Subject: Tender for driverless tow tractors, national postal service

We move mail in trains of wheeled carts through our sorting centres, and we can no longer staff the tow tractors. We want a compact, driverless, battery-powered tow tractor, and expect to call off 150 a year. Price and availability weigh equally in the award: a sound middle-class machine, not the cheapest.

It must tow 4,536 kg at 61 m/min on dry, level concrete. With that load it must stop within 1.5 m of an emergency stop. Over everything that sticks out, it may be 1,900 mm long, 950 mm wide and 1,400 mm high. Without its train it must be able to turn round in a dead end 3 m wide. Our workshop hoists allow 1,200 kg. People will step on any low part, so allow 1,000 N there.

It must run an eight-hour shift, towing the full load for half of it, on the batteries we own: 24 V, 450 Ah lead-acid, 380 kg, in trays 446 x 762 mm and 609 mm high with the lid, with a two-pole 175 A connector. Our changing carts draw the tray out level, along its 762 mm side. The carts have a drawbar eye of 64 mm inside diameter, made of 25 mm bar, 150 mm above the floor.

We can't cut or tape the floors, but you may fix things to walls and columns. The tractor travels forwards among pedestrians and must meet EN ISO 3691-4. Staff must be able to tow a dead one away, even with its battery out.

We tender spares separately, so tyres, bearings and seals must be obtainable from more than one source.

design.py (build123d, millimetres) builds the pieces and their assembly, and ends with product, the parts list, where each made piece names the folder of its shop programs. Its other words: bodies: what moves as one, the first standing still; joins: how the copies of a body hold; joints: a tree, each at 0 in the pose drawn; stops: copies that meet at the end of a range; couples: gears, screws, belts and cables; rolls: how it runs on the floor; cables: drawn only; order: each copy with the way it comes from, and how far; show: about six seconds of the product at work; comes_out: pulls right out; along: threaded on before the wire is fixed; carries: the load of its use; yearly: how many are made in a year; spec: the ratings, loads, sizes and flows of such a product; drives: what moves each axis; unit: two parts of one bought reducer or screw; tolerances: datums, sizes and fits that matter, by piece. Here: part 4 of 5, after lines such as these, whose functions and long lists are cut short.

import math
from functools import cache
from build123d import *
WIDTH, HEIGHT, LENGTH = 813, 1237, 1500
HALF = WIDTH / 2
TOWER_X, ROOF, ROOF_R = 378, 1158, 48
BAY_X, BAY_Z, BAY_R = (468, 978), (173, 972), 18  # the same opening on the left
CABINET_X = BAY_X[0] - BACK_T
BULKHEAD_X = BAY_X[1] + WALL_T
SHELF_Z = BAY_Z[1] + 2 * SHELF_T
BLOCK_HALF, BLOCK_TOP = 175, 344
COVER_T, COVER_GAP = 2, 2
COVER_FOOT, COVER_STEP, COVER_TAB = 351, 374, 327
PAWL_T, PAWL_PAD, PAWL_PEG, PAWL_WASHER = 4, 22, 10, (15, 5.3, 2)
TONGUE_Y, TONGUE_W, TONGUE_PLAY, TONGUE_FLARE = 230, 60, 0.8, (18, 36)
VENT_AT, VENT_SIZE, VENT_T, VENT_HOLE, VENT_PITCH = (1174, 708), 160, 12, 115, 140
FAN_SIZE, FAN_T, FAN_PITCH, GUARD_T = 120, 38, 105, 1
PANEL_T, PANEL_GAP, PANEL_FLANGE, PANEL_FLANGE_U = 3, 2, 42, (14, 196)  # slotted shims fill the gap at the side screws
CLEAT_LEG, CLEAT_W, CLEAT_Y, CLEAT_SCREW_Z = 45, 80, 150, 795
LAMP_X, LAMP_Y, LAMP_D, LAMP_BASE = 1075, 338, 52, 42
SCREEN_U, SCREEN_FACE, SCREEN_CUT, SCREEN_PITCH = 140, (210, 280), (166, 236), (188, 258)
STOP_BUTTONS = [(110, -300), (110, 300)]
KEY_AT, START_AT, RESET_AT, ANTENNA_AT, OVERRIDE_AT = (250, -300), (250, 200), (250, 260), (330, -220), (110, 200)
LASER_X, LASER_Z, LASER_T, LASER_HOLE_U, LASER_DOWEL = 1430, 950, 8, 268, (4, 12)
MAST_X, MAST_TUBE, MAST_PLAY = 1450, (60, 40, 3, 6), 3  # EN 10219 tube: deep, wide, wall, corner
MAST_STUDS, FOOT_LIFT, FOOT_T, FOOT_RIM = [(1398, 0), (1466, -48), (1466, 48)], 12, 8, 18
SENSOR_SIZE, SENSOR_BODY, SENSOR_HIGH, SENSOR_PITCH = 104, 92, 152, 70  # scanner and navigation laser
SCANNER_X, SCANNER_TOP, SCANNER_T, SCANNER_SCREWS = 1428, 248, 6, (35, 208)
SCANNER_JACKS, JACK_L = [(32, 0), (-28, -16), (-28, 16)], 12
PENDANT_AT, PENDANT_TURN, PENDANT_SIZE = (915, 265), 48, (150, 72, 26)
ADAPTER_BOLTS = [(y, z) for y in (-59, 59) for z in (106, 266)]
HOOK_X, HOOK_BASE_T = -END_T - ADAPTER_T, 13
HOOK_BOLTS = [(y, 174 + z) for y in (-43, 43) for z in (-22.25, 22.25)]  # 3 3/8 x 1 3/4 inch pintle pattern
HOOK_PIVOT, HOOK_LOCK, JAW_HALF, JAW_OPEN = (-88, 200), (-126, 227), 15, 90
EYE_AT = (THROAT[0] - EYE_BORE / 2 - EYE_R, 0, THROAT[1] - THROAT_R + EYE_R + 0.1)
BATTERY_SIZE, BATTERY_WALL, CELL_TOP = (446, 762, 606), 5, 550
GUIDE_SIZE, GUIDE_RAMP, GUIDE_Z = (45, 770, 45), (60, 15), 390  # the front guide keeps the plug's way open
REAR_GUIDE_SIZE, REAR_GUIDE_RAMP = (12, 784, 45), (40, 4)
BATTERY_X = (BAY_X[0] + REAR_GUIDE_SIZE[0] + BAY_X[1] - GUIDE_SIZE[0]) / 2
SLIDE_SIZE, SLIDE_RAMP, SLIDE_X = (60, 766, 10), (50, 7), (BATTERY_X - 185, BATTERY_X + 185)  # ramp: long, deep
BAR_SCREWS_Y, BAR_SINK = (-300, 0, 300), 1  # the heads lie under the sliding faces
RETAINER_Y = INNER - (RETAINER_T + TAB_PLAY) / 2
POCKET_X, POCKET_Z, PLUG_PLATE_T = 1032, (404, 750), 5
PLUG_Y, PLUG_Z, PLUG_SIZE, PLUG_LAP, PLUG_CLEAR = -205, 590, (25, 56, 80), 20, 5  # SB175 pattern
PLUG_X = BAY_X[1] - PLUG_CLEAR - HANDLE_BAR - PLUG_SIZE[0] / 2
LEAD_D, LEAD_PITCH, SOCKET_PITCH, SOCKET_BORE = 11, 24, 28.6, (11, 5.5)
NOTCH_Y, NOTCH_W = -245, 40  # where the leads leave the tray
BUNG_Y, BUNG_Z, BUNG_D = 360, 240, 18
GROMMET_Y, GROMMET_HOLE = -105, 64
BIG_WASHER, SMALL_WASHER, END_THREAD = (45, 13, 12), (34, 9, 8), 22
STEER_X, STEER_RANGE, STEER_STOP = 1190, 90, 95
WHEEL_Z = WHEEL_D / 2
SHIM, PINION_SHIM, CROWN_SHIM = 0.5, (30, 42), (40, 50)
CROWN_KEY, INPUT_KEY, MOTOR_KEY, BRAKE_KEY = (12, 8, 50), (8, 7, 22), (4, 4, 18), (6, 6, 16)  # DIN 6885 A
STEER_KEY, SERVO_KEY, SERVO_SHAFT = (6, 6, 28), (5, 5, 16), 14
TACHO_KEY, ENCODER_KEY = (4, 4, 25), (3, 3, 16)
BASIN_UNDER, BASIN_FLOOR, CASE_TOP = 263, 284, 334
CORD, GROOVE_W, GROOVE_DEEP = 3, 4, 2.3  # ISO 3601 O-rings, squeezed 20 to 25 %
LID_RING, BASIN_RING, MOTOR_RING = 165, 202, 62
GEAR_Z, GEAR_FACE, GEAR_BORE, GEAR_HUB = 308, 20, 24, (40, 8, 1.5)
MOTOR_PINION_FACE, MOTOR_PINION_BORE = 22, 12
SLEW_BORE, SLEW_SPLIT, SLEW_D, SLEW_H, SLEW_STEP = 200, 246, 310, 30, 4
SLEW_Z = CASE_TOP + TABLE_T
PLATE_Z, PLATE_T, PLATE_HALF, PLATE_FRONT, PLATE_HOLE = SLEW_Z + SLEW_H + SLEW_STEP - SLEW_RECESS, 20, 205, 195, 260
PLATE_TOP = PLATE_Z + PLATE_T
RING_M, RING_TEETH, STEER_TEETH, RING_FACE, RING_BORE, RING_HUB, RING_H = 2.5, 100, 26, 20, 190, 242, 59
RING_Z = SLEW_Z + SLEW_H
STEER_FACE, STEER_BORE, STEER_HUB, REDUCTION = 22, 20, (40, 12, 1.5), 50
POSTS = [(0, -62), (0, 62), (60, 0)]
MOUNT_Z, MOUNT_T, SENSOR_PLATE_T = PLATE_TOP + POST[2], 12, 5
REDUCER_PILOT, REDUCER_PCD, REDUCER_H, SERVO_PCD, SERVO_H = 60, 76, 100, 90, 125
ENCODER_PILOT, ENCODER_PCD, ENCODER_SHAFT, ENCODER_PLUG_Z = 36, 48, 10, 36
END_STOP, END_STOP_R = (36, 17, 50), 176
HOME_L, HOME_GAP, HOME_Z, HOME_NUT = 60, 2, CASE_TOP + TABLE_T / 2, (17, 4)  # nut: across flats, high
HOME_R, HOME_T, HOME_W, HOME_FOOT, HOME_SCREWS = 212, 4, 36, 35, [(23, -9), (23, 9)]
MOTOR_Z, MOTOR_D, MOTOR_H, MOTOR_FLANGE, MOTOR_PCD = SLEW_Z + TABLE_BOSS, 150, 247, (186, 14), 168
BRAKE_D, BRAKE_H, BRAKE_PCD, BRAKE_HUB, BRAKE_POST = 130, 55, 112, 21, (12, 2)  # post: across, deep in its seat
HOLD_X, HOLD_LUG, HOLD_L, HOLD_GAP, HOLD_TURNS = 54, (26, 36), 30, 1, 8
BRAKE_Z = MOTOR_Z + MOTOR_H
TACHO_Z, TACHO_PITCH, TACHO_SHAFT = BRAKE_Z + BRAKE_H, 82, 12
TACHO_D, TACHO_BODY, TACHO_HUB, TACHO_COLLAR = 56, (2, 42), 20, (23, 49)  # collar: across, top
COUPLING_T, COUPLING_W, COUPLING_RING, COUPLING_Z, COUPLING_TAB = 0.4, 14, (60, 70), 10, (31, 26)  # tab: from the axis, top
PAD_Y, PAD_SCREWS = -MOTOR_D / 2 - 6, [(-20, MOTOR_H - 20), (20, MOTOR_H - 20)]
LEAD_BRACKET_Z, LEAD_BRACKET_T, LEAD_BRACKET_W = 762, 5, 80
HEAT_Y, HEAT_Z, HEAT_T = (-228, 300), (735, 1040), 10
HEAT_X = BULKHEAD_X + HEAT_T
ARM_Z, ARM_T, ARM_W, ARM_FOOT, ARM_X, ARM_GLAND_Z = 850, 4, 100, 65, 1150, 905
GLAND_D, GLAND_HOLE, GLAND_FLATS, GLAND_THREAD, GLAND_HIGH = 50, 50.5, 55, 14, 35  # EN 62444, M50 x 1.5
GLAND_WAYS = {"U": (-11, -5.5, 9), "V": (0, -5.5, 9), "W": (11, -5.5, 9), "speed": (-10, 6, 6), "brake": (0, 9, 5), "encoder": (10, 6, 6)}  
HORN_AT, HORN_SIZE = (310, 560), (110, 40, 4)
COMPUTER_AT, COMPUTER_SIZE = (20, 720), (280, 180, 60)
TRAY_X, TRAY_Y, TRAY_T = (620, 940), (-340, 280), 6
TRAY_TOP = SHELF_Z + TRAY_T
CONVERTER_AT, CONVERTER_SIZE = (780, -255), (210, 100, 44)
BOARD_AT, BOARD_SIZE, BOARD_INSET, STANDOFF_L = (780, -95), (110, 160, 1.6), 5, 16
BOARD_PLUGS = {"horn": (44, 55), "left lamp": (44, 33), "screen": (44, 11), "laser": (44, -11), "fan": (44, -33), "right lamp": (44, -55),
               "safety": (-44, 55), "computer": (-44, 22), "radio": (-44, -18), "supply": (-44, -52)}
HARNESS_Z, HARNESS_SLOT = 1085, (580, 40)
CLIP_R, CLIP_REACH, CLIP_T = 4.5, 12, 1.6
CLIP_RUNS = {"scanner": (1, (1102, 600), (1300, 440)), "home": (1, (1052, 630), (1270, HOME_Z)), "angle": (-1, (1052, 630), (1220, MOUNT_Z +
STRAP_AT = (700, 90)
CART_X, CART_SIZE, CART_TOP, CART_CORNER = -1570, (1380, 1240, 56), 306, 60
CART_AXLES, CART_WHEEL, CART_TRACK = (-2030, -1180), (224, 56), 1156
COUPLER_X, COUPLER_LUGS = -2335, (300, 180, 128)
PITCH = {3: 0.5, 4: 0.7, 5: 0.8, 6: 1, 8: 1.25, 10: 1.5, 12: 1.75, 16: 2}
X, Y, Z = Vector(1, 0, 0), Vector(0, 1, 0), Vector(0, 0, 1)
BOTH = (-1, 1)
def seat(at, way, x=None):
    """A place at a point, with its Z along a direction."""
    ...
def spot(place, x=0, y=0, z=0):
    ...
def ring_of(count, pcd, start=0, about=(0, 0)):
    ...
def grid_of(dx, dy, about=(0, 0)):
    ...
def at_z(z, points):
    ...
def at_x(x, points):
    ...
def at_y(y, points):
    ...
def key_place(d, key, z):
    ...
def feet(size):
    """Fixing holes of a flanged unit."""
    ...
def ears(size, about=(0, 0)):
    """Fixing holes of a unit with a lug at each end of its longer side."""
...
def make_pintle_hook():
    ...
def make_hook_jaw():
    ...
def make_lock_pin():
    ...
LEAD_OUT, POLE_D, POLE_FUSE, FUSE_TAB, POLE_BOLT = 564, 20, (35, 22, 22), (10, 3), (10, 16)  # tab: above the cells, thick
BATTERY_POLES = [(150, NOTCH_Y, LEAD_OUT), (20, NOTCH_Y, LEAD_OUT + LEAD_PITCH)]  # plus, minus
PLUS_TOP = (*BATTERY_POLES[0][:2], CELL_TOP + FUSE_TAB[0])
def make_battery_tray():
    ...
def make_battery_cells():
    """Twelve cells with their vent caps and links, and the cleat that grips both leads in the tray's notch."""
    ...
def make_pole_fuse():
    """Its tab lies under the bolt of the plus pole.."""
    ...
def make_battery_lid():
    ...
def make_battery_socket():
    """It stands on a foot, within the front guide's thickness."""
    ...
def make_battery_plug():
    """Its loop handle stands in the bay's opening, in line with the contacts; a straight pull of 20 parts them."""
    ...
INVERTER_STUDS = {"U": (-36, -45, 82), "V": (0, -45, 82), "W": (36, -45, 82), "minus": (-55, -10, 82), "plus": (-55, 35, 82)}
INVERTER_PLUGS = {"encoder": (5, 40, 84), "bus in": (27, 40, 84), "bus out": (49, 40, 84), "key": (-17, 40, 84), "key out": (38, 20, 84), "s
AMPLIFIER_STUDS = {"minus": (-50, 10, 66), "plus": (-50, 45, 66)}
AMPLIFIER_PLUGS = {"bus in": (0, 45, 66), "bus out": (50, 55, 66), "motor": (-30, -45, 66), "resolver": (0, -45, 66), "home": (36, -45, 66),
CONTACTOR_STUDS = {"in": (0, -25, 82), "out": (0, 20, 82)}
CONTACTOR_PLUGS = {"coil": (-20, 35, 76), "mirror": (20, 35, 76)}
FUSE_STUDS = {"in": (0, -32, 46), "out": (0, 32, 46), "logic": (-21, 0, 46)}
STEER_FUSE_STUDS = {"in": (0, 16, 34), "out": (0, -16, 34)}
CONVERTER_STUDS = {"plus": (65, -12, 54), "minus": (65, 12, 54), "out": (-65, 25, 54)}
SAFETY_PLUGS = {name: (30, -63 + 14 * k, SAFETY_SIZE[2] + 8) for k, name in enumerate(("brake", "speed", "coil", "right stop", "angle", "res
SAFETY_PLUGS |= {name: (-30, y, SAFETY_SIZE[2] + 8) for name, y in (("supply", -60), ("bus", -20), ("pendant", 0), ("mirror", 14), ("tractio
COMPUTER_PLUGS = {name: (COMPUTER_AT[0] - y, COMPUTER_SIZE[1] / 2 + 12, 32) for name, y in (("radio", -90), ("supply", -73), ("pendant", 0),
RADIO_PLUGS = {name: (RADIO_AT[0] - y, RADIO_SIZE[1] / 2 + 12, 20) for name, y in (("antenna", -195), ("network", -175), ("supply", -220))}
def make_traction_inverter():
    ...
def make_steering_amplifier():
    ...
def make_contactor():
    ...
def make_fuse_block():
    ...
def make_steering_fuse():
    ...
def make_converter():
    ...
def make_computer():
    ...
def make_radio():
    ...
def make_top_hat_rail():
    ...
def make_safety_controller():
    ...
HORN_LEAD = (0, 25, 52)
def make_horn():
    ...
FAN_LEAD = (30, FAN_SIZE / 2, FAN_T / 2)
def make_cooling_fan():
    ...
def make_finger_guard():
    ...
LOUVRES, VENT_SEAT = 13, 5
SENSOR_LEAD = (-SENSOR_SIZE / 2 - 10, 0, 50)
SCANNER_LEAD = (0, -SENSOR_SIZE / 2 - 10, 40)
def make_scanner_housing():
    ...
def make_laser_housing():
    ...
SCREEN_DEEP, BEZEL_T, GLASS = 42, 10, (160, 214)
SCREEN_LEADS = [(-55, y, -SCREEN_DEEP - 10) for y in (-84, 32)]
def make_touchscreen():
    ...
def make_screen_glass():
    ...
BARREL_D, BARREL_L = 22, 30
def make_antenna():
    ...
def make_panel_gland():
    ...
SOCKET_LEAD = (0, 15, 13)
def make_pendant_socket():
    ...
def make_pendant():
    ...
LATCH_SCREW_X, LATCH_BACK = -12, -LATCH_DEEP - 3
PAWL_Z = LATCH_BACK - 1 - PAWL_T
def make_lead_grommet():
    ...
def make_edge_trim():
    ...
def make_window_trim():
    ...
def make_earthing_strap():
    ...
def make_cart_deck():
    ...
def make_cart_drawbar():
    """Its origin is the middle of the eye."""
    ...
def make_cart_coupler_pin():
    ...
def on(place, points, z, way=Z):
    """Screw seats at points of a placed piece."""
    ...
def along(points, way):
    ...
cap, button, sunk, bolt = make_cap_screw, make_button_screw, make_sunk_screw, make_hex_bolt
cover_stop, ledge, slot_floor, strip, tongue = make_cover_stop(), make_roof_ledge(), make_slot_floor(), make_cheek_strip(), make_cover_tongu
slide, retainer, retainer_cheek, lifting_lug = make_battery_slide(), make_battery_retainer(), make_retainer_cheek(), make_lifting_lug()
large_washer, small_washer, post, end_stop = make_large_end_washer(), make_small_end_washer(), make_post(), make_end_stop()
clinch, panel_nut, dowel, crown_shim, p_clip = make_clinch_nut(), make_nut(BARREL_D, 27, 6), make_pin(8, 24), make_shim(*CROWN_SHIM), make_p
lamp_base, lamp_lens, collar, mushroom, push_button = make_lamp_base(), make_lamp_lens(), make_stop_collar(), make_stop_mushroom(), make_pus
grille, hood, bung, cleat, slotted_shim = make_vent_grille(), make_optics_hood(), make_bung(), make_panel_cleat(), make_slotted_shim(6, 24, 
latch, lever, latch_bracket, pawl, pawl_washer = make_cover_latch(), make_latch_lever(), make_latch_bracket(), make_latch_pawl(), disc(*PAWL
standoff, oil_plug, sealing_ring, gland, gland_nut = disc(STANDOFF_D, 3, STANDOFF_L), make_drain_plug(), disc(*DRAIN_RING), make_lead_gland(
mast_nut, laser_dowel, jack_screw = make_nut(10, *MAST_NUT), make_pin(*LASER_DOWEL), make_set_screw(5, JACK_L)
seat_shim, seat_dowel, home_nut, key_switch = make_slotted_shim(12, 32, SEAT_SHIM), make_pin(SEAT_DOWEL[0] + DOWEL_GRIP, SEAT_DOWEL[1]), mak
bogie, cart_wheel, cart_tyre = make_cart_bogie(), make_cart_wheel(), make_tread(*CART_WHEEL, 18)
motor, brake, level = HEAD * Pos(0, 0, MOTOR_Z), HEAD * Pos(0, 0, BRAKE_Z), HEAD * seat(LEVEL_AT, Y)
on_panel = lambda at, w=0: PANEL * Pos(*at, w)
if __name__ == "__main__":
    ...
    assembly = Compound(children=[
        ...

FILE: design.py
        *[q * dowel for q in on(HEAD, CASE_DOWELS, CASE_TOP - DOWEL_DEEP + 1)],  # Dowel
        *[q * cap(8, 25) for q in on(HEAD, CASE_SCREWS, SLEW_Z - TABLE_COUNTERBORE[1])],  # Case screw
        HEAD * Pos(*BREATHER_AT, MOTOR_Z) * make_breather(),  # Breather-1
        HEAD * Pos(0, 0, MOTOR_Z - GROOVE_DEEP / 2) * make_o_ring(MOTOR_RING),  # Motor O-ring-1
        HEAD * Pos(0, 0, SLEW_Z) * make_slewing_inner(),  # Slewing inner ring-1
        HEAD * Pos(0, 0, SLEW_Z + SLEW_STEP) * make_slewing_outer(),  # Slewing outer ring-1
        *[q * cap(10, 35) for q in on(HEAD, SLEW_OUT, PLATE_TOP)],  # Slewing screw
        HEAD * Pos(0, 0, RING_Z) * make_ring_gear(),  # Ring gear-1
        *[q * cap(8, 100) for q in on(HEAD, SLEW_IN, RING_Z + RING_H)],  # Ring screw
        *[q * end_stop for q in on(HEAD, END_STOPS, PLATE_Z, -Z)],  # End stop
        *[q * cap(16, 70) for q in on(HEAD, END_STOPS, PLATE_Z - END_STOP[2], -Z)],  # Stop screw
        HOME_BRACKET * make_home_bracket(),  # Home bracket-1
        *[q * cap(6, 16) for q in on(HOME_BRACKET, HOME_SCREWS, -HOME_T, -Z)],  # Home bracket screw
        HOME * make_home_switch(),  # Home switch-1
        *[HOME_BRACKET * seat((x, 0, HOME_Z - PLATE_Z), way, Y) * home_nut for x, way in ((HOME_T, X), (0, -X))],  # Home switch nut

        motor * make_traction_stator(),  # Traction stator-1
        motor * make_traction_rotor(),  # Traction rotor-1
        HEAD * key_place(MOTOR_PINION_BORE, MOTOR_KEY, GEAR_Z) * make_key(MOTOR_KEY),  # Motor key-1
        HEAD * Pos(0, 0, GEAR_Z) * make_motor_pinion(),  # Motor pinion-1
        motor * seat((0, 0, PINION_SEAT[0]), -Z) * disc(18, 4.3, 2),  # Pinion washer-1
        motor * seat((0, 0, PINION_SEAT[0] - 2), -Z) * button(4, 12),  # Pinion screw-1
        *[q * cap(8, 25) for q in on(motor, MOTOR_HOLES, MOTOR_FLANGE[1])],  # Motor screw
        motor * key_place(20, BRAKE_KEY, BRAKE_KEY_Z) * make_key(BRAKE_KEY),  # Brake key-1
        brake * make_brake_magnet(),  # Brake magnet-1
        motor * Pos(0, 0, MOTOR_H) * make_brake_disc(),  # Brake disc-1
        motor * Pos(0, 0, MOTOR_H + BRAKE_HUB) * make_nut(16, 24, 8),  # Brake nut-1
        RELEASE * make_release_lever(),  # Release lever-1
        HOLD_OFF * make_hold_off_screw(),  # Hold-off screw-1
        *[q * cap(6, 70) for q in on(brake, BRAKE_HOLES, BRAKE_H)],  # Brake screw
        TACHO * key_place(TACHO_SHAFT, TACHO_KEY, TACHO_KEY_Z) * make_key(TACHO_KEY),  # Tacho key-1
        TACHO * make_motor_encoder(),  # Motor encoder-1
        TACHO * make_motor_encoder_hub(),  # Motor encoder hub-1
        TACHO * make_stator_coupling(),  # Stator coupling-1
        TACHO * seat((-TACHO_SHAFT / 2 - 5, 0, HUB_SCREW_Z), -X) * make_set_screw(3, 5),  # Hub set screw-1
        *[q * cap(4, 8) for q in on(TACHO, TACHO_HOLES, COUPLING_T)],  # Tacho screw
        HEAD * make_lead_bracket(),  # Lead bracket-1
        *[motor * q * cap(6, 16) for q in along(at_y(PAD_Y - LEAD_BRACKET_T, PAD_SCREWS), -Y)],  # Lead bracket screw
        *[q * gland for q in (ARM_GLAND, HEAD_GLAND)],  # Lead gland
        *[q * seat((0, 0, -t), -Z) * gland_nut for q, t in ((ARM_GLAND, ARM_T), (HEAD_GLAND, LEAD_BRACKET_T))],  # Gland nut

        *[q * post for q in on(HEAD, POST_HOLES, PLATE_TOP)],  # Post
        HEAD * STEERING * Pos(0, 0, MOUNT_Z) * make_steering_mount(),  # Steering mount-1
        *[q * cap(10, 80) for q in on(REDUCER, POSTS, 0)],  # Mount screw
        REDUCER * make_reducer_case(),  # Reducer case-1
        REDUCER * make_reducer_output(),  # Reducer output-1
        REDUCER * make_reducer_input(),  # Reducer input-1
        *[q * cap(6, 25) for q in on(REDUCER, REDUCER_HOLES, -MOUNT_T, -Z)],  # Reducer screw
        REDUCER * key_place(STEER_BORE, STEER_KEY, STEER_KEY_Z) * make_key(STEER_KEY),  # Steering key-1
        REDUCER * seat((0, 0, PINION_DROP + STEER_FACE), -Z, X) * make_steering_pinion(),  # Steering pinion-1
        REDUCER * seat((0, 0, PINION_DROP), -Z) * small_washer,  # Small end washer
        REDUCER * seat((0, 0, PINION_DROP - SMALL_WASHER[2]), -Z) * bolt(8, 20),  # Gear bolt
        SERVO * make_steering_stator(),  # Steering stator-1
        SERVO * make_steering_rotor(),  # Steering rotor-1
        SERVO * key_place(SERVO_SHAFT, SERVO_KEY, SERVO_KEY_Z) * make_key(SERVO_KEY),  # Servo key-1
        *[q * cap(5, 20) for q in on(SERVO, SERVO_HOLES, 10)],  # Servo screw
        HEAD * SENSING * Pos(0, 0, MOUNT_Z) * make_encoder_mount(),  # Encoder mount-1
        *[q * cap(10, 70) for q in on(ENCODER, POSTS[:2], 0)],  # Encoder mount screw
        ENCODER * make_steering_encoder(),  # Steering encoder-1
        ENCODER * make_steering_encoder_shaft(),  # Steering encoder shaft-1
        *[q * cap(4, 12) for q in on(ENCODER, ring_of(3, ENCODER_PCD), -SENSOR_PLATE_T, -Z)],  # Encoder screw
        ENCODER * Pos(0, 0, ENCODER_DROP) * make_encoder_gear(),  # Encoder gear-1
        ENCODER * key_place(ENCODER_SHAFT, ENCODER_KEY, ENCODER_KEY_Z) * make_key(ENCODER_KEY),  # Encoder key-1
        ENCODER * seat((-ENCODER_SHAFT / 2 - 9, 0, ENCODER_DROP + SET_SCREW_Z), -X) * make_set_screw(4, 10),  # Set screw-1

        Pos(BULKHEAD_X, 0, 0) * make_heat_plate(),  # Heat plate-1
        *[q * cap(6, 16) for q in along(at_x(HEAT_X, HEAT_SCREWS), X)],  # Heat plate screw
        INVERTER * make_traction_inverter(),  # Traction inverter-1
        AMPLIFIER * make_steering_amplifier(),  # Steering amplifier-1
        CONTACTOR * make_contactor(),  # Contactor-1
        FUSE * make_fuse_block(),  # Fuse block-1
        STEER_FUSE * make_steering_fuse(),  # Steering fuse-1
        Pos(HEAT_X, 0, 0) * make_cable_arm(),  # Cable arm-1
        Pos(HEAT_X, 0, 0) * make_tie_rail(),  # Tie rail-1
        *[q * cap(6, 12) for q in along(at_x(HEAT_X + FLANGE_T, POWER_SCREWS), X)],  # Power screw
        Pos(BULKHEAD_X, 0, 0) * make_plug_plate(),  # Plug plate-1
        seat((BAY_X[1], GROMMET_Y, PLUG_Z), X) * make_lead_grommet(),  # Lead grommet-1
        Pos(BAY_X[1], 0, 0) * make_window_trim(),  # Window trim-1
        *[q * cap(6, 12) for q in along(at_x(BULKHEAD_X + PLUG_PLATE_T, WINDOW_SCREWS), X)],  # Plug plate screw
        PLUG * make_battery_socket(),  # Battery socket-1
        *[q * cap(6, 40) for q in along(at_x(PLUG_X - PLUG_SIZE[0] / 2 + SOCKET_BORE[1], PLUG_SCREWS), -X)],  # Socket screw
        seat((BAY_X[1], 0, HARNESS_Z), X, Y) * make_edge_trim(),  # Edge trim-1
        *[seat((BAY_X[1], s * BUNG_Y, BUNG_Z), X) * bung for s in BOTH],  # Bung
        HORN * make_horn(),  # Horn-1
        *[q * cap(5, 10) for q in on(HORN, ears(HORN_SIZE), HORN_SIZE[2])],  # Horn screw
        FAN * make_cooling_fan(),  # Cooling fan-1
        FAN * Pos(0, 0, FAN_T) * make_finger_guard(),  # Finger guard-1
        *[q * cap(4, 45) for q in on(FAN, grid_of(FAN_PITCH, FAN_PITCH), FAN_T + GUARD_T)],  # Fan screw
        *[v * grille for v in VENTS],  # Vent grille
        *[q * button(4, 10) for v in VENTS for q in on(v, grid_of(VENT_PITCH, VENT_PITCH), VENT_SEAT)],  # Grille screw
        Pos(0, 0, 0) * make_scanner_bracket(),  # Scanner bracket-1
        SCANNER * make_scanner_housing(),  # Scanner housing-1
        SCANNER * Pos(0, 0, SENSOR_BODY) * hood,  # Scanner hood-1
        *[q * cap(5, 12) for q in on(SCANNER, SENSOR_HOLES, -SCANNER_T, -Z)],  # Sensor screw
        *[q * jack_screw for q in on(SCANNER, SCANNER_JACKS, -JACK_L, -Z)],  # Jack screw
        *[q * sunk(6, 16) for q in along(at_x(LENGTH, SCANNER_HOLES), X)],  # Scanner bracket screw
        *[q * p_clip for q in CLIPS],  # P-clip
        *[q * Pos(CLIP_REACH, 0, CLIP_T) * cap(5, 8) for q in CLIPS],  # Clip screw
        Pos(STRAP_AT[0], BLOCK_HALF, STRAP_AT[1]) * make_earthing_strap(),  # Earthing strap-1
        seat((STRAP_AT[0], BLOCK_HALF + 3, STRAP_AT[1]), Y) * button(6, 12),  # Strap screw-1

        COMPUTER * make_computer(),  # Computer-1
        RADIO * make_radio(),  # Radio-1
        *[q * cap(5, 10) for q in along(at_x(CABINET_X - FLANGE_T, CABINET_SCREWS), -X)],  # Cabinet screw
        Pos(0, 0, SHELF_Z) * make_control_tray(),  # Control tray-1
        *[q * cap(4, 10) for q in along(at_z(TRAY_TOP, TRAY_SCREWS), Z)],  # Tray screw
        CONVERTER * make_converter(),  # Converter-1
        *[q * cap(4, 8) for q in on(CONVERTER, feet(CONVERTER_SIZE), FLANGE_T)],  # Converter screw
        RAIL * make_top_hat_rail(),  # Top-hat rail-1
        *[q * button(4, 6) for q in on(RAIL, RAIL_SCREWS, 1)],  # Rail screw
        RAIL * make_safety_controller(),  # Safety controller-1
        *[q * standoff for q in on(BOARD, BOARD_HOLES, -STANDOFF_L)],  # Standoff
        BOARD * make_distribution_board(),  # Distribution board-1
        *[q * cap(3, 8) for q in on(BOARD, BOARD_HOLES, BOARD_SIZE[2])],  # Board screw

        Pos(0, 0, 0) * make_front_cover(),  # Front cover-1
        *[q * button(6, 10) for q in along(at_x(FRONT_X + COVER_T, SILL_SCREWS + CLEAT_SCREWS), X)],  # Front screw
        Pos(0, 0, 0) * make_operator_panel(),  # Operator panel-1
        *[Pos(0, s * CLEAT_Y, 0) * cleat for s in BOTH],  # Panel cleat
        *[q * clinch for q in along(at_x(FRONT_X - PANEL_T, CLEAT_SCREWS), -X)],  # Clinch nut
        *[q * clinch for s in BOTH for q in along(at_y(s * (NOSE_INNER - PANEL_GAP - PANEL_T), SIDE_SCREWS), Y * -s)],  # Clinch nut
        *[seat(q, Y * s, DOWN_SLOPE * s) * slotted_shim for s in BOTH for q in at_y(s * (NOSE_INNER - PANEL_GAP), SIDE_SCREWS)],  # Slotted shim
        *[q * button(6, 20) for s in BOTH for q in along(at_y(s * HALF, SIDE_SCREWS), Y * s)],  # Side screw
        on_panel((SCREEN_U, 0)) * make_touchscreen(),  # Touchscreen-1
        on_panel((SCREEN_U, 0), BEZEL_T - 3) * make_screen_glass(),  # Screen glass-1
        *[q * cap(4, 10) for q in on(PANEL, grid_of(*SCREEN_PITCH, (SCREEN_U, 0)), -PANEL_T, -Z)],  # Screen screw
        *[q * lamp_base for q in LAMPS],  # Lamp base
        *[q * Pos(0, 0, LAMP_BASE) * lamp_lens for q in LAMPS],  # Lamp lens
        SOCKET * make_pendant_socket(),  # Pendant socket-1
        *[on_panel(q) * collar for q in STOP_BUTTONS],  # Stop button collar
        *[on_panel(q, 14) * mushroom for q in STOP_BUTTONS],  # Stop button
        on_panel(KEY_AT) * key_switch,  # Key switch-1
        on_panel(OVERRIDE_AT) * key_switch,  # Brake release switch-1
        on_panel(START_AT) * push_button,  # Start button-1
        on_panel(RESET_AT) * push_button,  # Reset button-1
        on_panel(ANTENNA_AT) * make_antenna(),  # Antenna-1
        on_panel((LASER_HOLE_U, 0)) * make_panel_gland(),  # Cable gland-1
        *[q * panel_nut for q in along(at_z(ROOF - PANEL_T, ROOF_DEVICES), -Z) + on(PANEL, SLOPE_DEVICES + [(LASER_HOLE_U, 0)], -PANEL_T, -Z)],  # Panel nut
        *[q * bolt(10, 60) for q in along(at_z(PLATE_Z, MAST_STUDS), -Z)],  # Mast stud
        *[q * mast_nut for q in along(at_z(FOOT_Z, MAST_STUDS), -Z) + along(at_z(MAST_Z[0], MAST_STUDS), Z)],  # Mast nut
        Pos(MAST_X, 0, FOOT_Z) * make_mast_foot(),  # Mast foot-1
        Pos(MAST_X, 0, MAST_Z[0]) * make_laser_mast(),  # Laser mast-1
        LASER * make_laser_bracket(),  # Laser bracket-1
        *[q * laser_dowel for q in on(LASER, LASER_DOWELS, 1 - LASER_T)],  # Laser dowel
        LASER * make_laser_housing(),  # Navigation laser-1
        LASER * Pos(0, 0, SENSOR_BODY) * hood,  # Navigation laser hood-1
        *[q * cap(5, 16) for q in on(LASER, SENSOR_HOLES, -LASER_T, -Z)],  # Laser screw
        Pos(0, 0, 0) * make_rear_cover(),  # Rear cover-1
        *[Pos(TOWER_X + COVER_T, s * TONGUE_Y, COVER_FOOT - 6) * tongue for s in BOTH],  # Cover tongue
        *[q * latch for q in LATCHES],  # Cover latch
        *[q * lever for q in LEVERS],  # Latch lever
        *[q * latch_bracket for q in LATCHES],  # Latch bracket
        *[q * seat((LATCH_SCREW_X, 0, LATCH_BACK), -Z) * cap(5, 12) for q in LATCHES],  # Latch screw
        *[q * pawl for q in LEVERS],  # Latch pawl
        *[q * seat((0, 0, PAWL_Z), -Z) * pawl_washer for q in LEVERS],  # Pawl washer
        *[q * seat((0, 0, PAWL_Z - PAWL_WASHER[2]), -Z) * cap(5, 12) for q in LEVERS],  # Pawl screw
        PENDANT * make_pendant(),  # Pendant-1

        *[Pos(x, 0, BAY_Z[0]) * slide for x in SLIDE_X],  # Battery slide
        *[q * sunk(6, 16) for q in along(at_z(BAY_Z[0] + SLIDE_SIZE[2] - BAR_SINK, SLIDE_SCREWS), Z)],  # Slide screw
        GUIDE * make_battery_guide(),  # Battery guide-1
        *[q * sunk(6, 50) for q in along(at_x(BAY_X[1] - GUIDE_SIZE[0] + BAR_SINK, GUIDE_SCREWS), -X)],  # Guide screw
        REAR_GUIDE * make_rear_guide(),  # Rear guide-1
        *[q * sunk(6, 16) for q in along(at_x(BAY_X[0] + REAR_GUIDE_SIZE[0] - BAR_SINK, GUIDE_SCREWS), X)],  # Rear guide screw
        BATTERY * make_battery_tray(),  # Battery tray-1
        BATTERY * make_battery_cells(),  # Battery cells-1
        BATTERY * Pos(BATTERY_POLES[0][0] + POLE_D / 2, NOTCH_Y, CELL_TOP) * make_pole_fuse(),  # Pole fuse-1
        BATTERY * Pos(*PLUS_TOP) * Pos(0, 0, FUSE_TAB[1]) * bolt(*POLE_BOLT),  # Pole bolt-1
        BATTERY * Pos(0, 0, BATTERY_SIZE[2]) * make_battery_lid(),  # Battery lid-1
        PLUG * make_battery_plug(),  # Battery plug-1
        *[Pos(BATTERY_X, s * RETAINER_Y, BAY_Z[0]) * retainer for s in BOTH],  # Battery retainer

        Pos(HOOK_X, 0, 0) * make_adapter_plate(),  # Adapter plate-1
        *[q * bolt(16, 35) for q in along(at_x(HOOK_X, ADAPTER_BOLTS), -X)],  # Adapter bolt
        Pos(0, 0, 0) * make_pintle_hook(),  # Pintle hook-1
        Pos(0, 0, 0) * make_hook_jaw(),  # Hook jaw-1
        seat((HOOK_LOCK[0], -JAW_HALF - 9, HOOK_LOCK[1]), -Y) * make_lock_pin(),  # Lock pin-1
        *[q * bolt(12, 25) for q in along(at_x(HOOK_X - HOOK_BASE_T, HOOK_BOLTS), -X)],  # Hook bolt

        Pos(CART_X, 0, 0) * make_cart_deck(),  # Cart deck-1
        *[Pos(x, 0, 0) * bogie for x in CART_AXLES],  # Cart bogie
        Pos(*EYE_AT) * make_cart_drawbar(),  # Cart drawbar-1
        Pos(COUPLER_X, 0, 0) * make_cart_coupler_pin(),  # Cart coupler pin-1
        *[w * cart_wheel for w in CART_WHEELS],  # Cart wheel
        *[w * cart_tyre for w in CART_WHEELS],  # Cart tyre
    ])


# ================================================================ cables
def run(d, points, body="frame"):
    """Points along a line of corners, each rounded to a little over three diameters."""
    points = [Vector(q) for q in points]
    points = [q for q, before in zip(points, [None] + points) if before is None or (q - before).length > 0.1]
    ways = [(b - a).normalized() for a, b in zip(points, points[1:])]
    through = [(points[0], ways[0])]
    for q, before, after in zip(points[1:], ways, ways[1:]):
        reach = 3.2 * d * math.tan(math.radians(before.get_angle(after)) / 2)
        through += [(q - before * reach, before), (q + after * reach, after)] * (reach > 0.2)
    return [[body, list(q), list(way)] for q, way in through + [(points[-1], ways[-1])]]


def cable(d, colour, points):
    return {"d": d, "finish": f"{colour} rubber", "through": run(d, points)}


def forward(start, x, level=0):
    """Up from a plug to the harness, and along it through the bulkhead to x."""
    return [start, (start.X, start.Y, HARNESS_Z + level), (x, start.Y, HARNESS_Z + level)]


def over(start, end, z):
    return [start, (start.X, start.Y, z), (end.X, end.Y, z), end]


def to_panel(start, x, at, level=0, deep=BARREL_L):
    """Along the harness, down at x, and square into a device of the sloped panel from behind."""
    near = spot(PANEL, *at, -deep - 36)
    across = [(x, near.Y, near.Z)] * (abs(near.Y - start.Y) > 45)
    return forward(start, x, level) + [(x, start.Y, near.Z), *across, near, spot(PANEL, *at, -deep)]


def to_roof(start, at, level=0):
    return forward(start, at[0], level) + [(*at, HARNESS_Z + level), (*at, ROOF - BARREL_L)]


def to_laser(start, x, side, level=0):
    plug = spot(LASER, *SENSOR_LEAD) + Y * side
    knee = spot(PANEL, LASER_HOLE_U, side, (plug.Z - spot(PANEL, LASER_HOLE_U).Z) / DOWN_SLOPE.X)
    near = spot(PANEL, LASER_HOLE_U, side, -BARREL_L - 16)
    above = near + Z * 16
    return forward(start, x, level) + [(x, start.Y, above.Z), (near.X - 80, math.copysign(70, side), above.Z), (near.X - 10, math.copysign(40, side), near.Z), near, knee, plug]


def between(start, end, x):
    """From one stud or plug on the heat plate to another, out to x and back."""
    return [start, (x, start.Y, start.Z), (x, end.Y, end.Z), end]

def to_head(name, colour, start, end):
    """A lead from the frame through both glands to the steered head; start and end give its corners from its place in each gland."""
    across, up, d = GLAND_WAYS[name]
    enter, leave = spot(ARM_GLAND, across, up, -GLAND_THREAD), spot(HEAD_GLAND, -across, up, -GLAND_THREAD)
    through = GLAND_THREAD + GLAND_HIGH
    loop = [["frame", list(spot(q, across, up)), list(spot(q, z=1) - spot(q))] for q in LOOP]
    return {"d": d, "finish": f"{colour} rubber", "through": run(d, start(enter) + [enter + X * through]) + loop + run(d, [leave + Z * through] + end(leave), "head")}


def phase_lead(name, stud):
    x, y, z = spot(HEAD, *stud) + Z * MOTOR_Z
    return to_head(name, "orange", lambda q: [inverter[name], inverter[name] + X * 12, q - X * 12], lambda q: [q - Z * 29, (x, y, q.Z - 29), (x, y, z)])


def signal_lead(name, colour, points, x, plug):
    """It drops behind the arm's gland at x, and comes down on its plug from the head's gland."""
    turn = lambda q: [q - Z * 8, plug + Z * 8] if plug.Z > TACHO_Z + TACHO_BODY[1] else [q - Z * 20, (plug.X, plug.Y, q.Z - 20)]
    return to_head(name, colour, lambda q: points + [(x, q.Y, points[-1][2]), (x, q.Y, q.Z)], lambda q: turn(q) + [plug])


def battery_lead(colour, k, start):
    """From its pole through the cleat in the tray's notch, and in a short bow down into the plug; it passes no edge of the chassis."""
    pole, end = spot(BATTERY, *BATTERY_POLES[k]), spot(PLUG, 0, (0.5 - k) * LEAD_PITCH, PLUG_SIZE[2])
    x, y = BATTERY_X + BATTERY_SIZE[0] / 2 + LEAD_BEND, end.Y - LEAD_BEND - k * LEAD_PITCH
    return cable(LEAD_D, colour, [pole + X * start, (x, pole.Y, pole.Z), (x - 8, y, pole.Z), (PLUG_X, y, end.Z), end])


def out_of_socket(k, x):
    """Through the bulkhead's grommet, and forward to x."""
    start = spot(PLUG, 0, (0.5 - k) * LEAD_PITCH, PLUG_LAP - PLUG_SIZE[2])
    return [start, (PLUG_X, GROMMET_Y, start.Z), (x, GROMMET_Y, start.Z)]


def clipped(name, front):
    """Down a gusset's outer face through one P-clip, and forward through the other as far as front."""
    side, (x, top), (_, z) = CLIP_RUNS[name]
    y = side * (GUSSET_FACE + CLIP_R)
    return [Vector(x, y, top + 60), Vector(x, y, z), Vector(front, y, z)]


def at_override(u, v):
    """Square into the brake release switch from behind."""
    return [spot(PANEL, OVERRIDE_AT[0] + u, OVERRIDE_AT[1] + v, w) for w in (-BARREL_L - 36, -BARREL_L)]


def ports(place, table):
    return {name: spot(place, *q) for name, q in table.items()}


inverter, amplifier = ports(INVERTER, INVERTER_STUDS | INVERTER_PLUGS), ports(AMPLIFIER, AMPLIFIER_STUDS | AMPLIFIER_PLUGS)
contactor, fuse, steer_fuse = ports(CONTACTOR, CONTACTOR_STUDS | CONTACTOR_PLUGS), ports(FUSE, FUSE_STUDS), ports(STEER_FUSE, STEER_FUSE_STUDS)
converter, safety, computer, radio = ports(CONVERTER, CONVERTER_STUDS), ports(RAIL, SAFETY_PLUGS), ports(COMPUTER, COMPUTER_PLUGS), ports(RADIO, RADIO_PLUGS)
board = ports(BOARD, {name: (*q, BOARD_SIZE[2]) for name, q in BOARD_PLUGS.items()})
lug = lambda stud, r, way: stud - X * 7 + Vector(way).normalized() * r
servo_leads, tacho_lead, motor_sensor_lead = [spot(SERVO, *q) for q in SERVO_LEADS], spot(TACHO, *TACHO_LEAD), spot(HEAD * Pos(0, 0, MOTOR_Z), *MOTOR_SENSOR_LEAD)
brake_lead, angle_lead = spot(HEAD * Pos(0, 0, BRAKE_Z), *BRAKE_LEAD), spot(ENCODER, *ENCODER_LEAD)
home_lead, horn_lead, fan_lead, scanner_lead = [spot(HOME, z=HOME_L + out) for out in (25, 0)], spot(HORN, *HORN_LEAD), spot(FAN, *FAN_LEAD), spot(SCANNER, *SCANNER_LEAD)
scanner_run, home_run, angle_run = clipped("scanner", SCANNER_X), clipped("home", home_lead[0].X), clipped("angle", angle_lead.X)
key_in, key_out = ([spot(PANEL, KEY_AT[0] + u, KEY_AT[1] + v, w) for w in (-BARREL_L - 36, -BARREL_L)] for u, v in ((0, -6), (6, 0)))
ACROSS, UPPER, MIDDLE, LOWER = 20, 9, 1, -7  # levels in the harness
LEAD_BEND = 36
# Between their two glands the head's leads hang free in a loop of 590, drawn as it lies straight ahead: full lock twists them 155 degrees a metre
LOOP_STEP = (80, 85)
LOOP = [seat((STEER_X + x * LOOP_STEP[0], -y * LOOP_STEP[1], ARM_GLAND_Z - fall), way, across) for x, y, fall, way, across in (
    (1, 0, 10, X, Y), (2, 1, 22, -Y, X), (1, 2, 30, -X, Z - Y), (0, 1, 36, Y, Z))]
DROP_X, RISER_Y = HEAT_X + 100, 100

# Rails
#   traction  24 V lead-acid battery, 450 Ah, through its 250 A pole fuse, the 175 A plug, the 150 A main fuse and the 200 A contactor; 105 A rated, 250 A for seconds; 35 mm2 leads
#   steering  24 V from behind the contactor, through its own 40 A fuse; 20 A rated; 10 mm2 leads
#   key       24 V, 15 A fuse in the fuse block, through the key switch to the converter and to both drives' key inputs,
#             which keep their logic alive and precharge their capacitors before the contactor closes; on from the amplifier to the brake release switch
#   logic     24 V 10 A isolated, from the converter to the distribution board, which fuses each feeder; neither pole is tied to the frame
# Loads and their drivers
#   traction motor 2 kW      traction inverter 250 A, three 25 mm2 torsion-rated leads through the two glands
#   motor's sensor bearing   the inverter's own speed input
#   motor encoder            both channels to the safety controller
#   brake 24 V 30 W          safety controller output, through the brake release switch; its 12 N m give 2800 N at the tread, less than the tyre grips
#   steering motor 400 W     steering amplifier 60 A, motor and resolver cables
#   home switch              steering amplifier; on at every angle right of straight ahead and off at every angle left of it, so it tells which way home lies
#   steering encoder         both channels to the safety controller
#   stop buttons, the pendant's stop and enabling switch, start, reset, scanner   two-channel inputs of the safety controller
#   lamps, horn, fan         switched outputs of the distribution board
#   computer, radio, touchscreen, navigation laser, safety controller   fused feeders of the distribution board
#   CAN bus                  computer, inverter, amplifier, safety controller; Ethernet to radio, navigation laser and safety controller; the pendant's buttons go to the computer
# Stops
#   scanner        the inverter brakes along a ramp that the safety controller watches, with the steering live; then safe torque off and the brake; the contactor stays shut
#   stop buttons   two paths: safe torque off at both drives, and the contactor, whose mirror contact must show it open before a reset; the brake falls
#   sensor fault   as for the stop buttons, if an encoder's two channels disagree, or its speed or angle differs from what the drive reports from its own sensors
# Towing a dead truck
#   from outside   the brake release switch changes both poles of the brake over to the key rail, past converter and safety controller
#   no battery     behind the front cover, the release lever is pushed and its hold-off screw run down
#   steering       behind the front cover, a hex driver in the steering motor's upper shaft end straightens the wheel and sets it for bends; the cover goes back on after the tow
#   either way     a contact in the switch or in the brake tells the safety controller, which keeps both drives off
CABLES = [
    battery_lead("red", 0, POLE_D / 2 + POLE_FUSE[0]), battery_lead("black", 1, POLE_D / 2),
    cable(LEAD_D, "red", out_of_socket(0, fuse["in"].X - 7) + [lug(fuse["in"], 60, -Z), lug(fuse["in"], 7, -Z)]),
    cable(LEAD_D, "black", out_of_socket(1, inverter["minus"].X - 7) + [(inverter["minus"].X - 7, GROMMET_Y, ARM_Z + 35), lug(inverter["minus"], 9, (0, -1, -1))]),
    cable(LEAD_D, "red", between(fuse["out"], contactor["in"], DROP_X + 20)),
    cable(LEAD_D, "red", [lug(contactor["out"], 9, Y), lug(inverter["plus"], 9, -Y)]),
    cable(6, "red", between(inverter["plus"], steer_fuse["in"], DROP_X + 44)),
    cable(6, "red", [steer_fuse["out"], *[(DROP_X - 10, y, steer_fuse["out"].Z) for y in (steer_fuse["out"].Y, RISER_Y)], *[(DROP_X - 10, y, amplifier["plus"].Z) for y in (RISER_Y, amplifier["plus"].Y)], amplifier["plus"]]),
    cable(6, "black", between(inverter["minus"], amplifier["minus"], DROP_X + 2)),
    *[phase_lead(name, stud) for name, stud in zip("UVW", MOTOR_STUDS)],
    signal_lead("encoder", "green", [list(inverter["encoder"])], DROP_X + 12, motor_sensor_lead),
    signal_lead("speed", "green", forward(safety["speed"], DROP_X + 22, LOWER) + [(DROP_X + 22, safety["speed"].Y, 1010)], DROP_X + 22, tacho_lead),
    cable(5, "grey", to_panel(safety["brake"], DROP_X + 44, (OVERRIDE_AT[0] - 6, OVERRIDE_AT[1] - 4), LOWER)),
    cable(5, "red", [amplifier["key out"], (DROP_X + 40, amplifier["key out"].Y, amplifier["key out"].Z), *at_override(0, 7)]),
    signal_lead("brake", "grey", at_override(6, -4)[::-1] + [(DROP_X + 28, RISER_Y + 50, 985)], DROP_X + 28, brake_lead),
    *[cable(d, colour, [amplifier[name], (lead.X, amplifier[name].Y, amplifier[name].Z), lead + Z * 70, lead]) for d, colour, name, lead in zip((9, 6), ("orange", "green"), ("motor", "resolver"), servo_leads)],
    cable(6, "black", [amplifier["home"], amplifier["home"] + X * 22, amplifier["home"] + (22, 0, -70), *home_run, *home_lead]),
    cable(6, "green", over(safety["angle"], Vector(TRAY_X[1] - 60, angle_run[0].Y, 0), HARNESS_Z + ACROSS)[:-1] + [(x, angle_run[0].Y, HARNESS_Z + LOWER) for x in (TRAY_X[1], angle_run[0].X)] + [*angle_run, angle_lead]),
    *[cable(4, "grey", forward(safety[name], DROP_X, level) + [(DROP_X, safety[name].Y, z), (DROP_X, contactor[name].Y, z), (DROP_X, contactor[name].Y, contactor[name].Z), contactor[name]])
      for name, level, z in (("coil", LOWER, HEAT_Z[1] + 10), ("mirror", MIDDLE, HEAT_Z[1] - 10))],
    cable(4, "yellow", forward(safety["traction sto"], DROP_X + 18, MIDDLE) + [(DROP_X + 18, safety["traction sto"].Y, inverter["sto"].Z), (DROP_X + 18, inverter["sto"].Y, inverter["sto"].Z), inverter["sto"]]),
    cable(4, "yellow", forward(safety["steering sto"], DROP_X + 16, MIDDLE) + [(DROP_X + 16, amplifier["sto"].Y, amplifier["sto"].Z), amplifier["sto"]]),
    cable(5, "yellow", to_roof(safety["pendant"], (LAMP_X + 6, 0), MIDDLE)),
    cable(4, "red", [*key_out[::-1], (DROP_X + 50, key_out[0].Y, key_out[0].Z), (DROP_X + 50, inverter["key"].Y, inverter["key"].Z), inverter["key"]]),
    cable(4, "red", between(inverter["key out"], amplifier["key"], DROP_X + 10)),
    cable(6, "yellow", forward(safety["scanner"], scanner_run[0].X, LOWER) + [(scanner_run[0].X, safety["scanner"].Y, HEAT_Z[1] - 10), (scanner_run[0].X, scanner_run[0].Y, HEAT_Z[1] - 50),
                                                                              *scanner_run, (SCANNER_X, scanner_run[0].Y, scanner_lead.Z), scanner_lead]),
    cable(5, "yellow", to_panel(safety["right stop"], DROP_X - 16, STOP_BUTTONS[0], LOWER)),
    cable(5, "yellow", to_panel(safety["left stop"], DROP_X + 28, STOP_BUTTONS[1], LOWER)),
    cable(4, "grey", to_panel(safety["start"], DROP_X + 62, START_AT, LOWER)),
    cable(4, "grey", to_panel(safety["reset"], DROP_X + 52, RESET_AT, LOWER)),
    cable(5, "red", [fuse["logic"], (DROP_X + 40, fuse["logic"].Y, fuse["logic"].Z), (DROP_X + 40, key_in[0].Y, fuse["logic"].Z), (DROP_X + 80, key_in[0].Y, fuse["logic"].Z), *key_in]),
    cable(5, "red", to_panel(converter["plus"], DROP_X + 74, (KEY_AT[0], KEY_AT[1] + 6), LOWER)),
    cable(5, "black", forward(converter["minus"], DROP_X + 32, LOWER) + [(DROP_X + 32, converter["minus"].Y, inverter["minus"].Z + 22), (DROP_X + 32, inverter["minus"].Y, inverter["minus"].Z + 22), inverter["minus"] + Z * 6]),
    cable(7, "grey", over(converter["out"], board["supply"], HARNESS_Z - 15)),
    cable(6, "grey", over(board["safety"], safety["supply"], HARNESS_Z + UPPER)),
    cable(6, "grey", over(board["computer"], computer["supply"], HARNESS_Z - 35)),
    cable(5, "grey", over(board["radio"], radio["supply"], HARNESS_Z - 35)),
    cable(5, "grey", to_roof(board["right lamp"], ROOF_DEVICES[0], UPPER)),
    cable(5, "grey", forward(board["left lamp"], DROP_X, UPPER) + [(DROP_X, LAMP_Y / 2, HARNESS_Z + UPPER), (*ROOF_DEVICES[1], HARNESS_Z + UPPER), (*ROOF_DEVICES[1], ROOF - BARREL_L)]),
    cable(4, "grey", forward(board["horn"], HEAT_X + 40, UPPER) + [(HEAT_X + 40, horn_lead.Y, HARNESS_Z + UPPER), (horn_lead.X + 30, horn_lead.Y, HEAT_Z[1]), horn_lead + X * 30, horn_lead]),
    cable(4, "grey", forward(board["fan"], HEAT_X + 95, UPPER) + [(HEAT_X + 95, fan_lead.Y, HARNESS_Z + UPPER), (HEAT_X + 95, fan_lead.Y, fan_lead.Z + 80), fan_lead + Z * 40, fan_lead]),
    cable(5, "grey", to_panel(board["screen"], DROP_X - 6, (SCREEN_U + SCREEN_LEADS[0][0], SCREEN_LEADS[0][1]), UPPER, -SCREEN_LEADS[0][2])),
    cable(5, "blue", to_panel(computer["screen"], DROP_X - 6, (SCREEN_U + SCREEN_LEADS[1][0], SCREEN_LEADS[1][1]), LOWER, -SCREEN_LEADS[1][2])),
    cable(5, "grey", to_laser(board["laser"], DROP_X + 40, -3.5, UPPER)),
    cable(5, "blue", to_laser(computer["laser"], DROP_X + 38, 3.5, LOWER)),
    cable(6, "purple", forward(computer["bus"], DROP_X + 12, LOWER) + [(DROP_X + 12, inverter["bus in"].Y, inverter["bus in"].Z), inverter["bus in"]]),
    cable(6, "purple", between(inverter["bus out"], amplifier["bus in"], DROP_X + 6)),
    cable(6, "purple", forward(safety["drives"], DROP_X - 12, MIDDLE) + [(DROP_X - 12, amplifier["bus out"].Y, HEAT_Z[1] - 20), (DROP_X - 12, amplifier["bus out"].Y, amplifier["bus out"].Z), amplifier["bus out"]]),
    cable(5, "blue", over(computer["safety"], safety["bus"], HARNESS_Z)),
    cable(5, "blue", over(computer["radio"], radio["network"], COMPUTER_AT[1] + 150)),
    cable(5, "black", to_panel(radio["antenna"], DROP_X + 56, ANTENNA_AT, LOWER)),
    cable(6, "grey", to_roof(computer["pendant"], ROOF_DEVICES[2], LOWER)),
    cable(8, "black", [spot(PENDANT, PENDANT_SIZE[0] / 2, 0, 12), spot(PENDANT, PENDANT_SIZE[0] / 2 + 45, 0, 14), (LAMP_X - 35, 250, ROOF + 24), (LAMP_X, 90, ROOF + 20), spot(SOCKET, *SOCKET_LEAD)]),
    {"d": 3, "finish": "zinc steel", "through": run(3, [(HOOK_LOCK[0], y, HOOK_LOCK[1] + z) for y, z in ((-JAW_HALF - 13, 7.5), (-JAW_HALF - 13, 58), (JAW_HALF + 15, 58), (JAW_HALF + 15, 4))], "lock pin")},
    {"d": 5, "finish": "zinc steel", "through": [["lock pin", [HOOK_LOCK[0], -JAW_HALF - 17, HOOK_LOCK[1]], [0.3, -0.8, -0.5]], ["frame", [HOOK_LOCK[0] + 35, -55, 128], [1, 0, 0]],
                                                 ["frame", [HOOK_X - HOOK_BASE_T - 7.5, *HOOK_BOLTS[0]], [1, 0.2, 0.3]]]},
]


# ================================================================ pieces
def made(material, finish, *names):
    return {name: {"folder": name.lower().replace(" ", "_"), "material": material, "finish": finish} for name in names}


def standard(table):
    return {name: {"bought": size} for name, size in table.items()}


def unit(sold_as, finish, grams=None, threads=(), material=None, **more):
    return {"bought": sold_as, "finish": finish, **({"grams": grams} if grams else {}), **({"material": material} if material else {}), **({"threads": list(threads)} if threads else {}), **more}


def threads(spots, way, d, depth, pitch=None, male=False):
    return [{"male": male, "d": d, "pitch": pitch or PITCH[d], "from": list(Vector(q)), "to": list(Vector(q) + way * depth)} for q in spots]


def cart_part(finish, grams):
    return unit("four-wheel-steer trailer 1380 x 1240", finish, grams, prop=True)


ORIGIN = [(0, 0, 0)]
S235, STEEL, WHITE, BLACK, ZINC, LILAC = "mild steel S235", "steel", "#e9e9e6 paint", "black paint", "zinc steel", "#bdbacd paint"
BARREL = threads(ORIGIN, -Z, BARREL_D, 16, 1.5, True)
WELDMENT = ["Battery floor", "Floor rail", "Cross wall", "Rear bulkhead", "Front bulkhead", "Shelf", "Hitch cheek", "Hitch back", "Hitch top", "End plate", "Right fender", "Left fender",
            "Side plate", "Drive seat", "Gusset", "Lifting lug", "Cover stop", "Roof ledge", "Nose shell", "Slot floor", "Front sill", "Cheek strip", "Retainer cheek"]
TRACTION, SERVO_MOTOR = "AC traction motor 24 V 2 kW 2260 rpm with sensor bearing", "servo motor 24 V 400 W 3000 rpm with resolver and a 5 mm hexagon socket in its rear shaft end"
GEARHEAD, BEVEL_SET, HOOK = "planetary reducer 50:1, size 90", "matched spiral bevel gear set 10:53, module 3, hardened and lapped", "pintle hook 5 t"
BATTERY_NAME, BRAKE = "lead-acid traction battery 24 V 450 Ah with 250 A pole fuse", "spring-applied disc brake 12 N m with lockable hand release and release switch, 24 V 30 W"
SPEED_ENCODER = "hollow-shaft safety encoder PL d with keyway and stator coupling, two channels, 24 V"
ANGLE_ENCODER = "absolute safety encoder PL d, 58 mm, multiturn, keyed shaft, two channels, 24 V"
SLEWING, LATCH = "four-point slewing bearing 200x310x34, sealed", "lift-and-turn compression latch"

PIECES = {
    **made(S235, WHITE, *WELDMENT),
    **made("steel DC01", WHITE, "Rear cover", "Cover tongue", "Front cover", "Panel cleat", "Operator panel"),
    **made(S235, BLACK, "Adapter plate", "Battery retainer", "Plug plate", "Laser bracket", "Laser mast", "Mast foot", "Scanner bracket", "Castor plate", "Castor leg"),
    **made(S235, ZINC, "Cable arm", "Lead bracket", "Home bracket", "Tie rail", "Steering mount", "Encoder mount", "Large end washer", "Small end washer"),
    **made("free-cutting steel 11SMnPb30", ZINC, "Post", "End stop", "Bearing sleeve", "Wheel spacer", "Shaft spacer", "Pinion spacer"),
    **made("HDPE", "black plastic", "Battery slide"),
    **made("HDPE", "white plastic", "Battery guide", "Rear guide"),
    **made("aluminium 5052-H32", "aluminium", "Heat plate", "Control tray"),
    **made(S235, "dark grey paint", "Drive plate"),
    **made("ductile iron", "dark grey paint", "Gear case"),
    **made("cast iron", "dark grey paint", "Gear cover"),
    **made("structural steel S355", STEEL, "Pinion cartridge"),
    **made("structural steel S355", "dark grey paint", "Turntable"),
    **made("alloy steel 42CrMo4", "blackened steel", "Wheel shaft", "Castor axle", "Ring gear", "Steering pinion"),
    **made("case-hardening steel 16MnCr5", STEEL, "Input gear", "Motor pinion"),
    **made("brass C360", "brass", "Encoder gear"),
    **made("FR4", "green plastic", "Distribution board"),
    # Every screw of the drive unit, the steering, the castors and the hitch is set with medium thread locker
    **standard({"End bolt": "ISO4017 M12x30", "Wheel bolt": "ISO4017 M12x30", "Gear bolt": "ISO4017 M8x20", "Adapter bolt": "ISO4017 M16x35", "Hook bolt": "ISO4017 M12x25",
                "Cover screw": "ISO4762 M8x25", "Case screw": "ISO4762 M8x25", "Slewing screw": "ISO4762 M10x35", "Ring screw": "ISO4762 M8x100", "Stop screw": "ISO4762 M16x70",
                "Motor screw": "ISO4762 M8x25", "Brake screw": "ISO4762 M6x70", "Tacho screw": "ISO4762 M4x8", "Mount screw": "ISO4762 M10x80", "Reducer screw": "ISO4762 M6x25",
                "Servo screw": "ISO4762 M5x20", "Encoder mount screw": "ISO4762 M10x70", "Encoder screw": "ISO4762 M4x12", "Heat plate screw": "ISO4762 M6x16", "Power screw": "ISO4762 M6x12",
                "Plug plate screw": "ISO4762 M6x12", "Horn screw": "ISO4762 M5x10", "Fan screw": "ISO4762 M4x45", "Sensor screw": "ISO4762 M5x12", "Cabinet screw": "ISO4762 M5x10",
                "Tray screw": "ISO4762 M4x10", "Converter screw": "ISO4762 M4x8", "Board screw": "ISO4762 M3x8", "Screen screw": "ISO4762 M4x10", "Latch screw": "ISO4762 M5x12",
                "Cartridge screw": "ISO4762 M6x20", "Pinion screw": "ISO7380 M4x12", "Socket screw": "ISO4762 M6x40", "Scanner bracket screw": "ISO10642 M6x16", "Strap screw": "ISO7380 M6x12",
                "Rail screw": "ISO7380 M4x6", "Slide screw": "ISO10642 M6x16", "Guide screw": "ISO10642 M6x50", "Set screw": "ISO4026 M4x10", "Hub set screw": "ISO4026 M3x5", "Dowel": "ISO2338 8x24",
                "Clinch nut": "CLINCH M6", "Standoff": "STANDOFF M3x16", "Clip screw": "ISO4762 M5x8", "Brake nut": "ISO4035 M16x1.5", "Lead bracket screw": "ISO4762 M6x16", "Jack screw": "ISO4026 M5x12",
                "Mast stud": "ISO4017 M10x60", "Mast nut": "ISO4032 M10", "Laser screw": "ISO4762 M5x16", "Laser dowel": "ISO2338 4x12", "Pawl screw": "ISO4762 M5x12",
                "Seat screw": "ISO4762 M12x35", "Seat dowel": "ISO2338 10x32", "Home bracket screw": "ISO4762 M6x16", "Rear guide screw": "ISO10642 M6x16"}),
    **standard({f"{name} O-ring": f"ORING {bore}x{CORD}" for name, bore in (("Cover", LID_RING), ("Basin", BASIN_RING), ("Motor", MOTOR_RING))}),
    **{name: unit(size, "blackened steel") for name, size in (("Castor screw", "ISO10642 M10x25"), ("Grille screw", "ISO7380 M4x10"), ("Front screw", "ISO7380 M6x10"), ("Side screw", "ISO7380 M6x20"))},
    **{f"{name} key": unit("parallel key DIN 6885 A {}x{}x{}".format(*key), STEEL, material="steel C45")
       for name, key in (("Crown", CROWN_KEY), ("Input", INPUT_KEY), ("Motor", MOTOR_KEY), ("Brake", BRAKE_KEY), ("Steering", STEER_KEY), ("Servo", SERVO_KEY), ("Tacho", TACHO_KEY), ("Encoder", ENCODER_KEY))},
    **{f"{name} shim": unit(f"shim ring DIN 988 {bore}x{d}x{SHIM}", STEEL, material=STEEL) for name, (bore, d) in (("Pinion", PINION_SHIM), ("Crown", CROWN_SHIM))},
    "Slotted shim": unit("slotted shim 2 mm for M6", ZINC, material=STEEL),
    "Seat shim": unit("slotted levelling shims for M12, pack of 2 mm", "stainless steel", material="stainless steel 304"),
    "Pawl washer": unit("heavy washer DIN 7349 5.3 x 15 x 2", ZINC, material=STEEL),
    "Pinion washer": unit("heavy washer 4.3 x 18 x 2", ZINC, material=STEEL),
    "Drain plug": unit("magnetic screw plug DIN 908 M12x1.5", ZINC, 14, threads(ORIGIN, -Z, 12, 12, 1.5, True)),
    "Level plug": unit("screw plug DIN 908 M12x1.5", ZINC, 14, threads(ORIGIN, -Z, 12, 12, 1.5, True)),
    "Sealing ring": unit("copper sealing ring DIN 7603 A 12x16x1.5", "copper", material="copper"),
    "Breather": unit("baffled gearbox breather M10x1 on a 150 standpipe", "brass", 110, threads(ORIGIN, -Z, 10, 10, 1, True)),
    "Shaft seal": unit("radial shaft seal DIN 3760 45x65x8", "black rubber", 22, material="rubber NBR"),
    **{f"{name} {ring}": unit(sold_as, STEEL, material="bearing steel 100Cr6") for name, sold_as, rings in (
        ("Wheel bearing", "tapered roller bearing 32008", ("cone", "cup")), ("Pinion bearing", "tapered roller bearing 32006", ("cone", "cup")), ("Rear bearing", "ball bearing 6305-2RS", ("inner", "outer"))) for ring in rings},
    "Slewing inner ring": unit(SLEWING, STEEL, 3700),
    "Slewing outer ring": unit(SLEWING, STEEL, 6300, threads(at_z(0, SLEW_OUT), Z, 10, SLEW_H)),
    "Bevel pinion": unit(BEVEL_SET, STEEL, None, threads([(0, 0, GEAR_TOP - WHEEL_Z - 0.5)], -Z, 8, 19), "case-hardening steel 16MnCr5"),
    "Crown wheel": unit(BEVEL_SET, STEEL, material="case-hardening steel 16MnCr5"),
    "Drive wheel centre": unit("drive wheel 254 x 80, polyurethane on iron", "dark grey paint", 6400),
    "Drive wheel tread": unit("drive wheel 254 x 80, polyurethane on iron", "#4a2c18 rubber", 1600),
    "Rear wheel centre": unit("load wheel 152 x 76, polyurethane on iron", "dark grey paint", 3400),
    "Rear wheel tread": unit("load wheel 152 x 76, polyurethane on iron", "#4a2c18 rubber", 480),
    "Traction stator": unit(TRACTION, "dark grey paint", 14000, threads(at_z(MOTOR_H - BRAKE_POST[1], BRAKE_HOLES), -Z, 6, BRAKE_THREAD) + threads(at_y(PAD_Y, PAD_SCREWS), Y, 6, 14)),
    "Traction rotor": unit(TRACTION, STEEL, 7500, threads([(0, 0, PINION_SEAT[0] + 0.5)], Z, 4, 12) + threads([(0, 0, BRAKE_NUT[0])], Z, 16, BRAKE_NUT[1] - BRAKE_NUT[0], 1.5, True)),
    "Brake magnet": unit(BRAKE, ZINC, 2600, threads(at_z(BRAKE_H, TACHO_HOLES), -Z, 4, 10)),
    "Brake disc": unit(BRAKE, "#5a4634 plastic", 300),
    "Release lever": unit(BRAKE, ZINC, None, threads([(HOLD_X, 0, HOLD_LUG[0])], Z, 6, HOLD_LUG[1] - HOLD_LUG[0]), STEEL),
    "Hold-off screw": unit(BRAKE, "red paint", None, threads(ORIGIN, -Z, 6, HOLD_L, male=True), STEEL),
    "Motor encoder": unit(SPEED_ENCODER, "black plastic", 220),
    "Motor encoder hub": unit(SPEED_ENCODER, STEEL, 50, threads([(-TACHO_SHAFT / 2, 0, HUB_SCREW_Z)], -X, 3, (TACHO_COLLAR[0] - TACHO_SHAFT) / 2)),
    "Stator coupling": unit(SPEED_ENCODER, "stainless steel", material="stainless spring steel 301", flexible=True),
    "Reducer case": unit(GEARHEAD, "aluminium", 2300, threads(at_z(0, REDUCER_HOLES), Z, 6, 15) + threads(at_z(REDUCER_H, SERVO_HOLES), -Z, 5, 13)),
    "Reducer output": unit(GEARHEAD, STEEL, 800, threads([(0, 0, PINION_DROP + 0.5)], Z, 8, 19)),
    "Reducer input": unit(GEARHEAD, STEEL, 170),
    "Steering stator": unit(SERVO_MOTOR, BLACK, 1700),
    "Steering rotor": unit(SERVO_MOTOR, STEEL, 615),
    "Steering encoder": unit(ANGLE_ENCODER, "aluminium", 280, threads(at_z(0, ring_of(3, ENCODER_PCD)), Z, 4, 9)),
    "Steering encoder shaft": unit(ANGLE_ENCODER, STEEL, 50),
    "Home switch": unit("inductive proximity switch M12, 4 mm range, 24 V", "nickel", 35, threads(ORIGIN, Z, 12, HOME_L - 10, 1, True)),
    "Home switch nut": unit("sensor lock nut M12x1", "nickel", 4, threads(ORIGIN, Z, 12, HOME_NUT[1], 1)),
    "Traction inverter": unit("AC motor controller 24 V 250 A with precharge and safe torque off", "#23456e plastic", 1900),
    "Steering amplifier": unit("servo amplifier 24 V 60 A with precharge and safe torque off", "#23456e plastic", 1100),
    "Contactor": unit("DC contactor 200 A with mirror contact, coil 24 V", "black plastic", 650),
    "Fuse block": unit("fuse block with 150 A and 15 A fuses", "black plastic", 220),
    "Steering fuse": unit("fuse holder with 40 A strip fuse", "black plastic", 60),
    "Converter": unit("isolated DC/DC converter 24 V to 24 V 240 W", "aluminium", 1000),
    "Safety controller": unit("safety controller PL d with motion monitor for two encoders and CAN, 24 V 8 W", "yellow plastic", 650),
    "Top-hat rail": unit("top-hat rail EN 60715 35 x 7.5, 220 long", ZINC, 75),
    "Computer": unit("fanless vehicle computer with solid-state drive, 24 V 35 W", "dark grey paint", 2800),
    "Radio": unit("802.11 client radio, 24 V 5 W", "grey plastic", 350),
    "Horn": unit("warning horn 24 V 6 W", "black plastic", 250),
    "Cooling fan": unit("fan 120 x 38, 24 V 5 W", "black plastic", 290),
    "Finger guard": unit("pressed finger guard 120 x 120", ZINC, material=STEEL),
    "Vent grille": unit("louvred fan grille 160 x 160", "black plastic", 130),
    "Scanner housing": unit("safety laser scanner 270 degrees, 24 V 8 W", "yellow plastic", 950, threads(at_z(0, SENSOR_HOLES), Z, 5, 11)),
    "Scanner hood": unit("safety laser scanner 270 degrees, 24 V 8 W", "black plastic", 250),
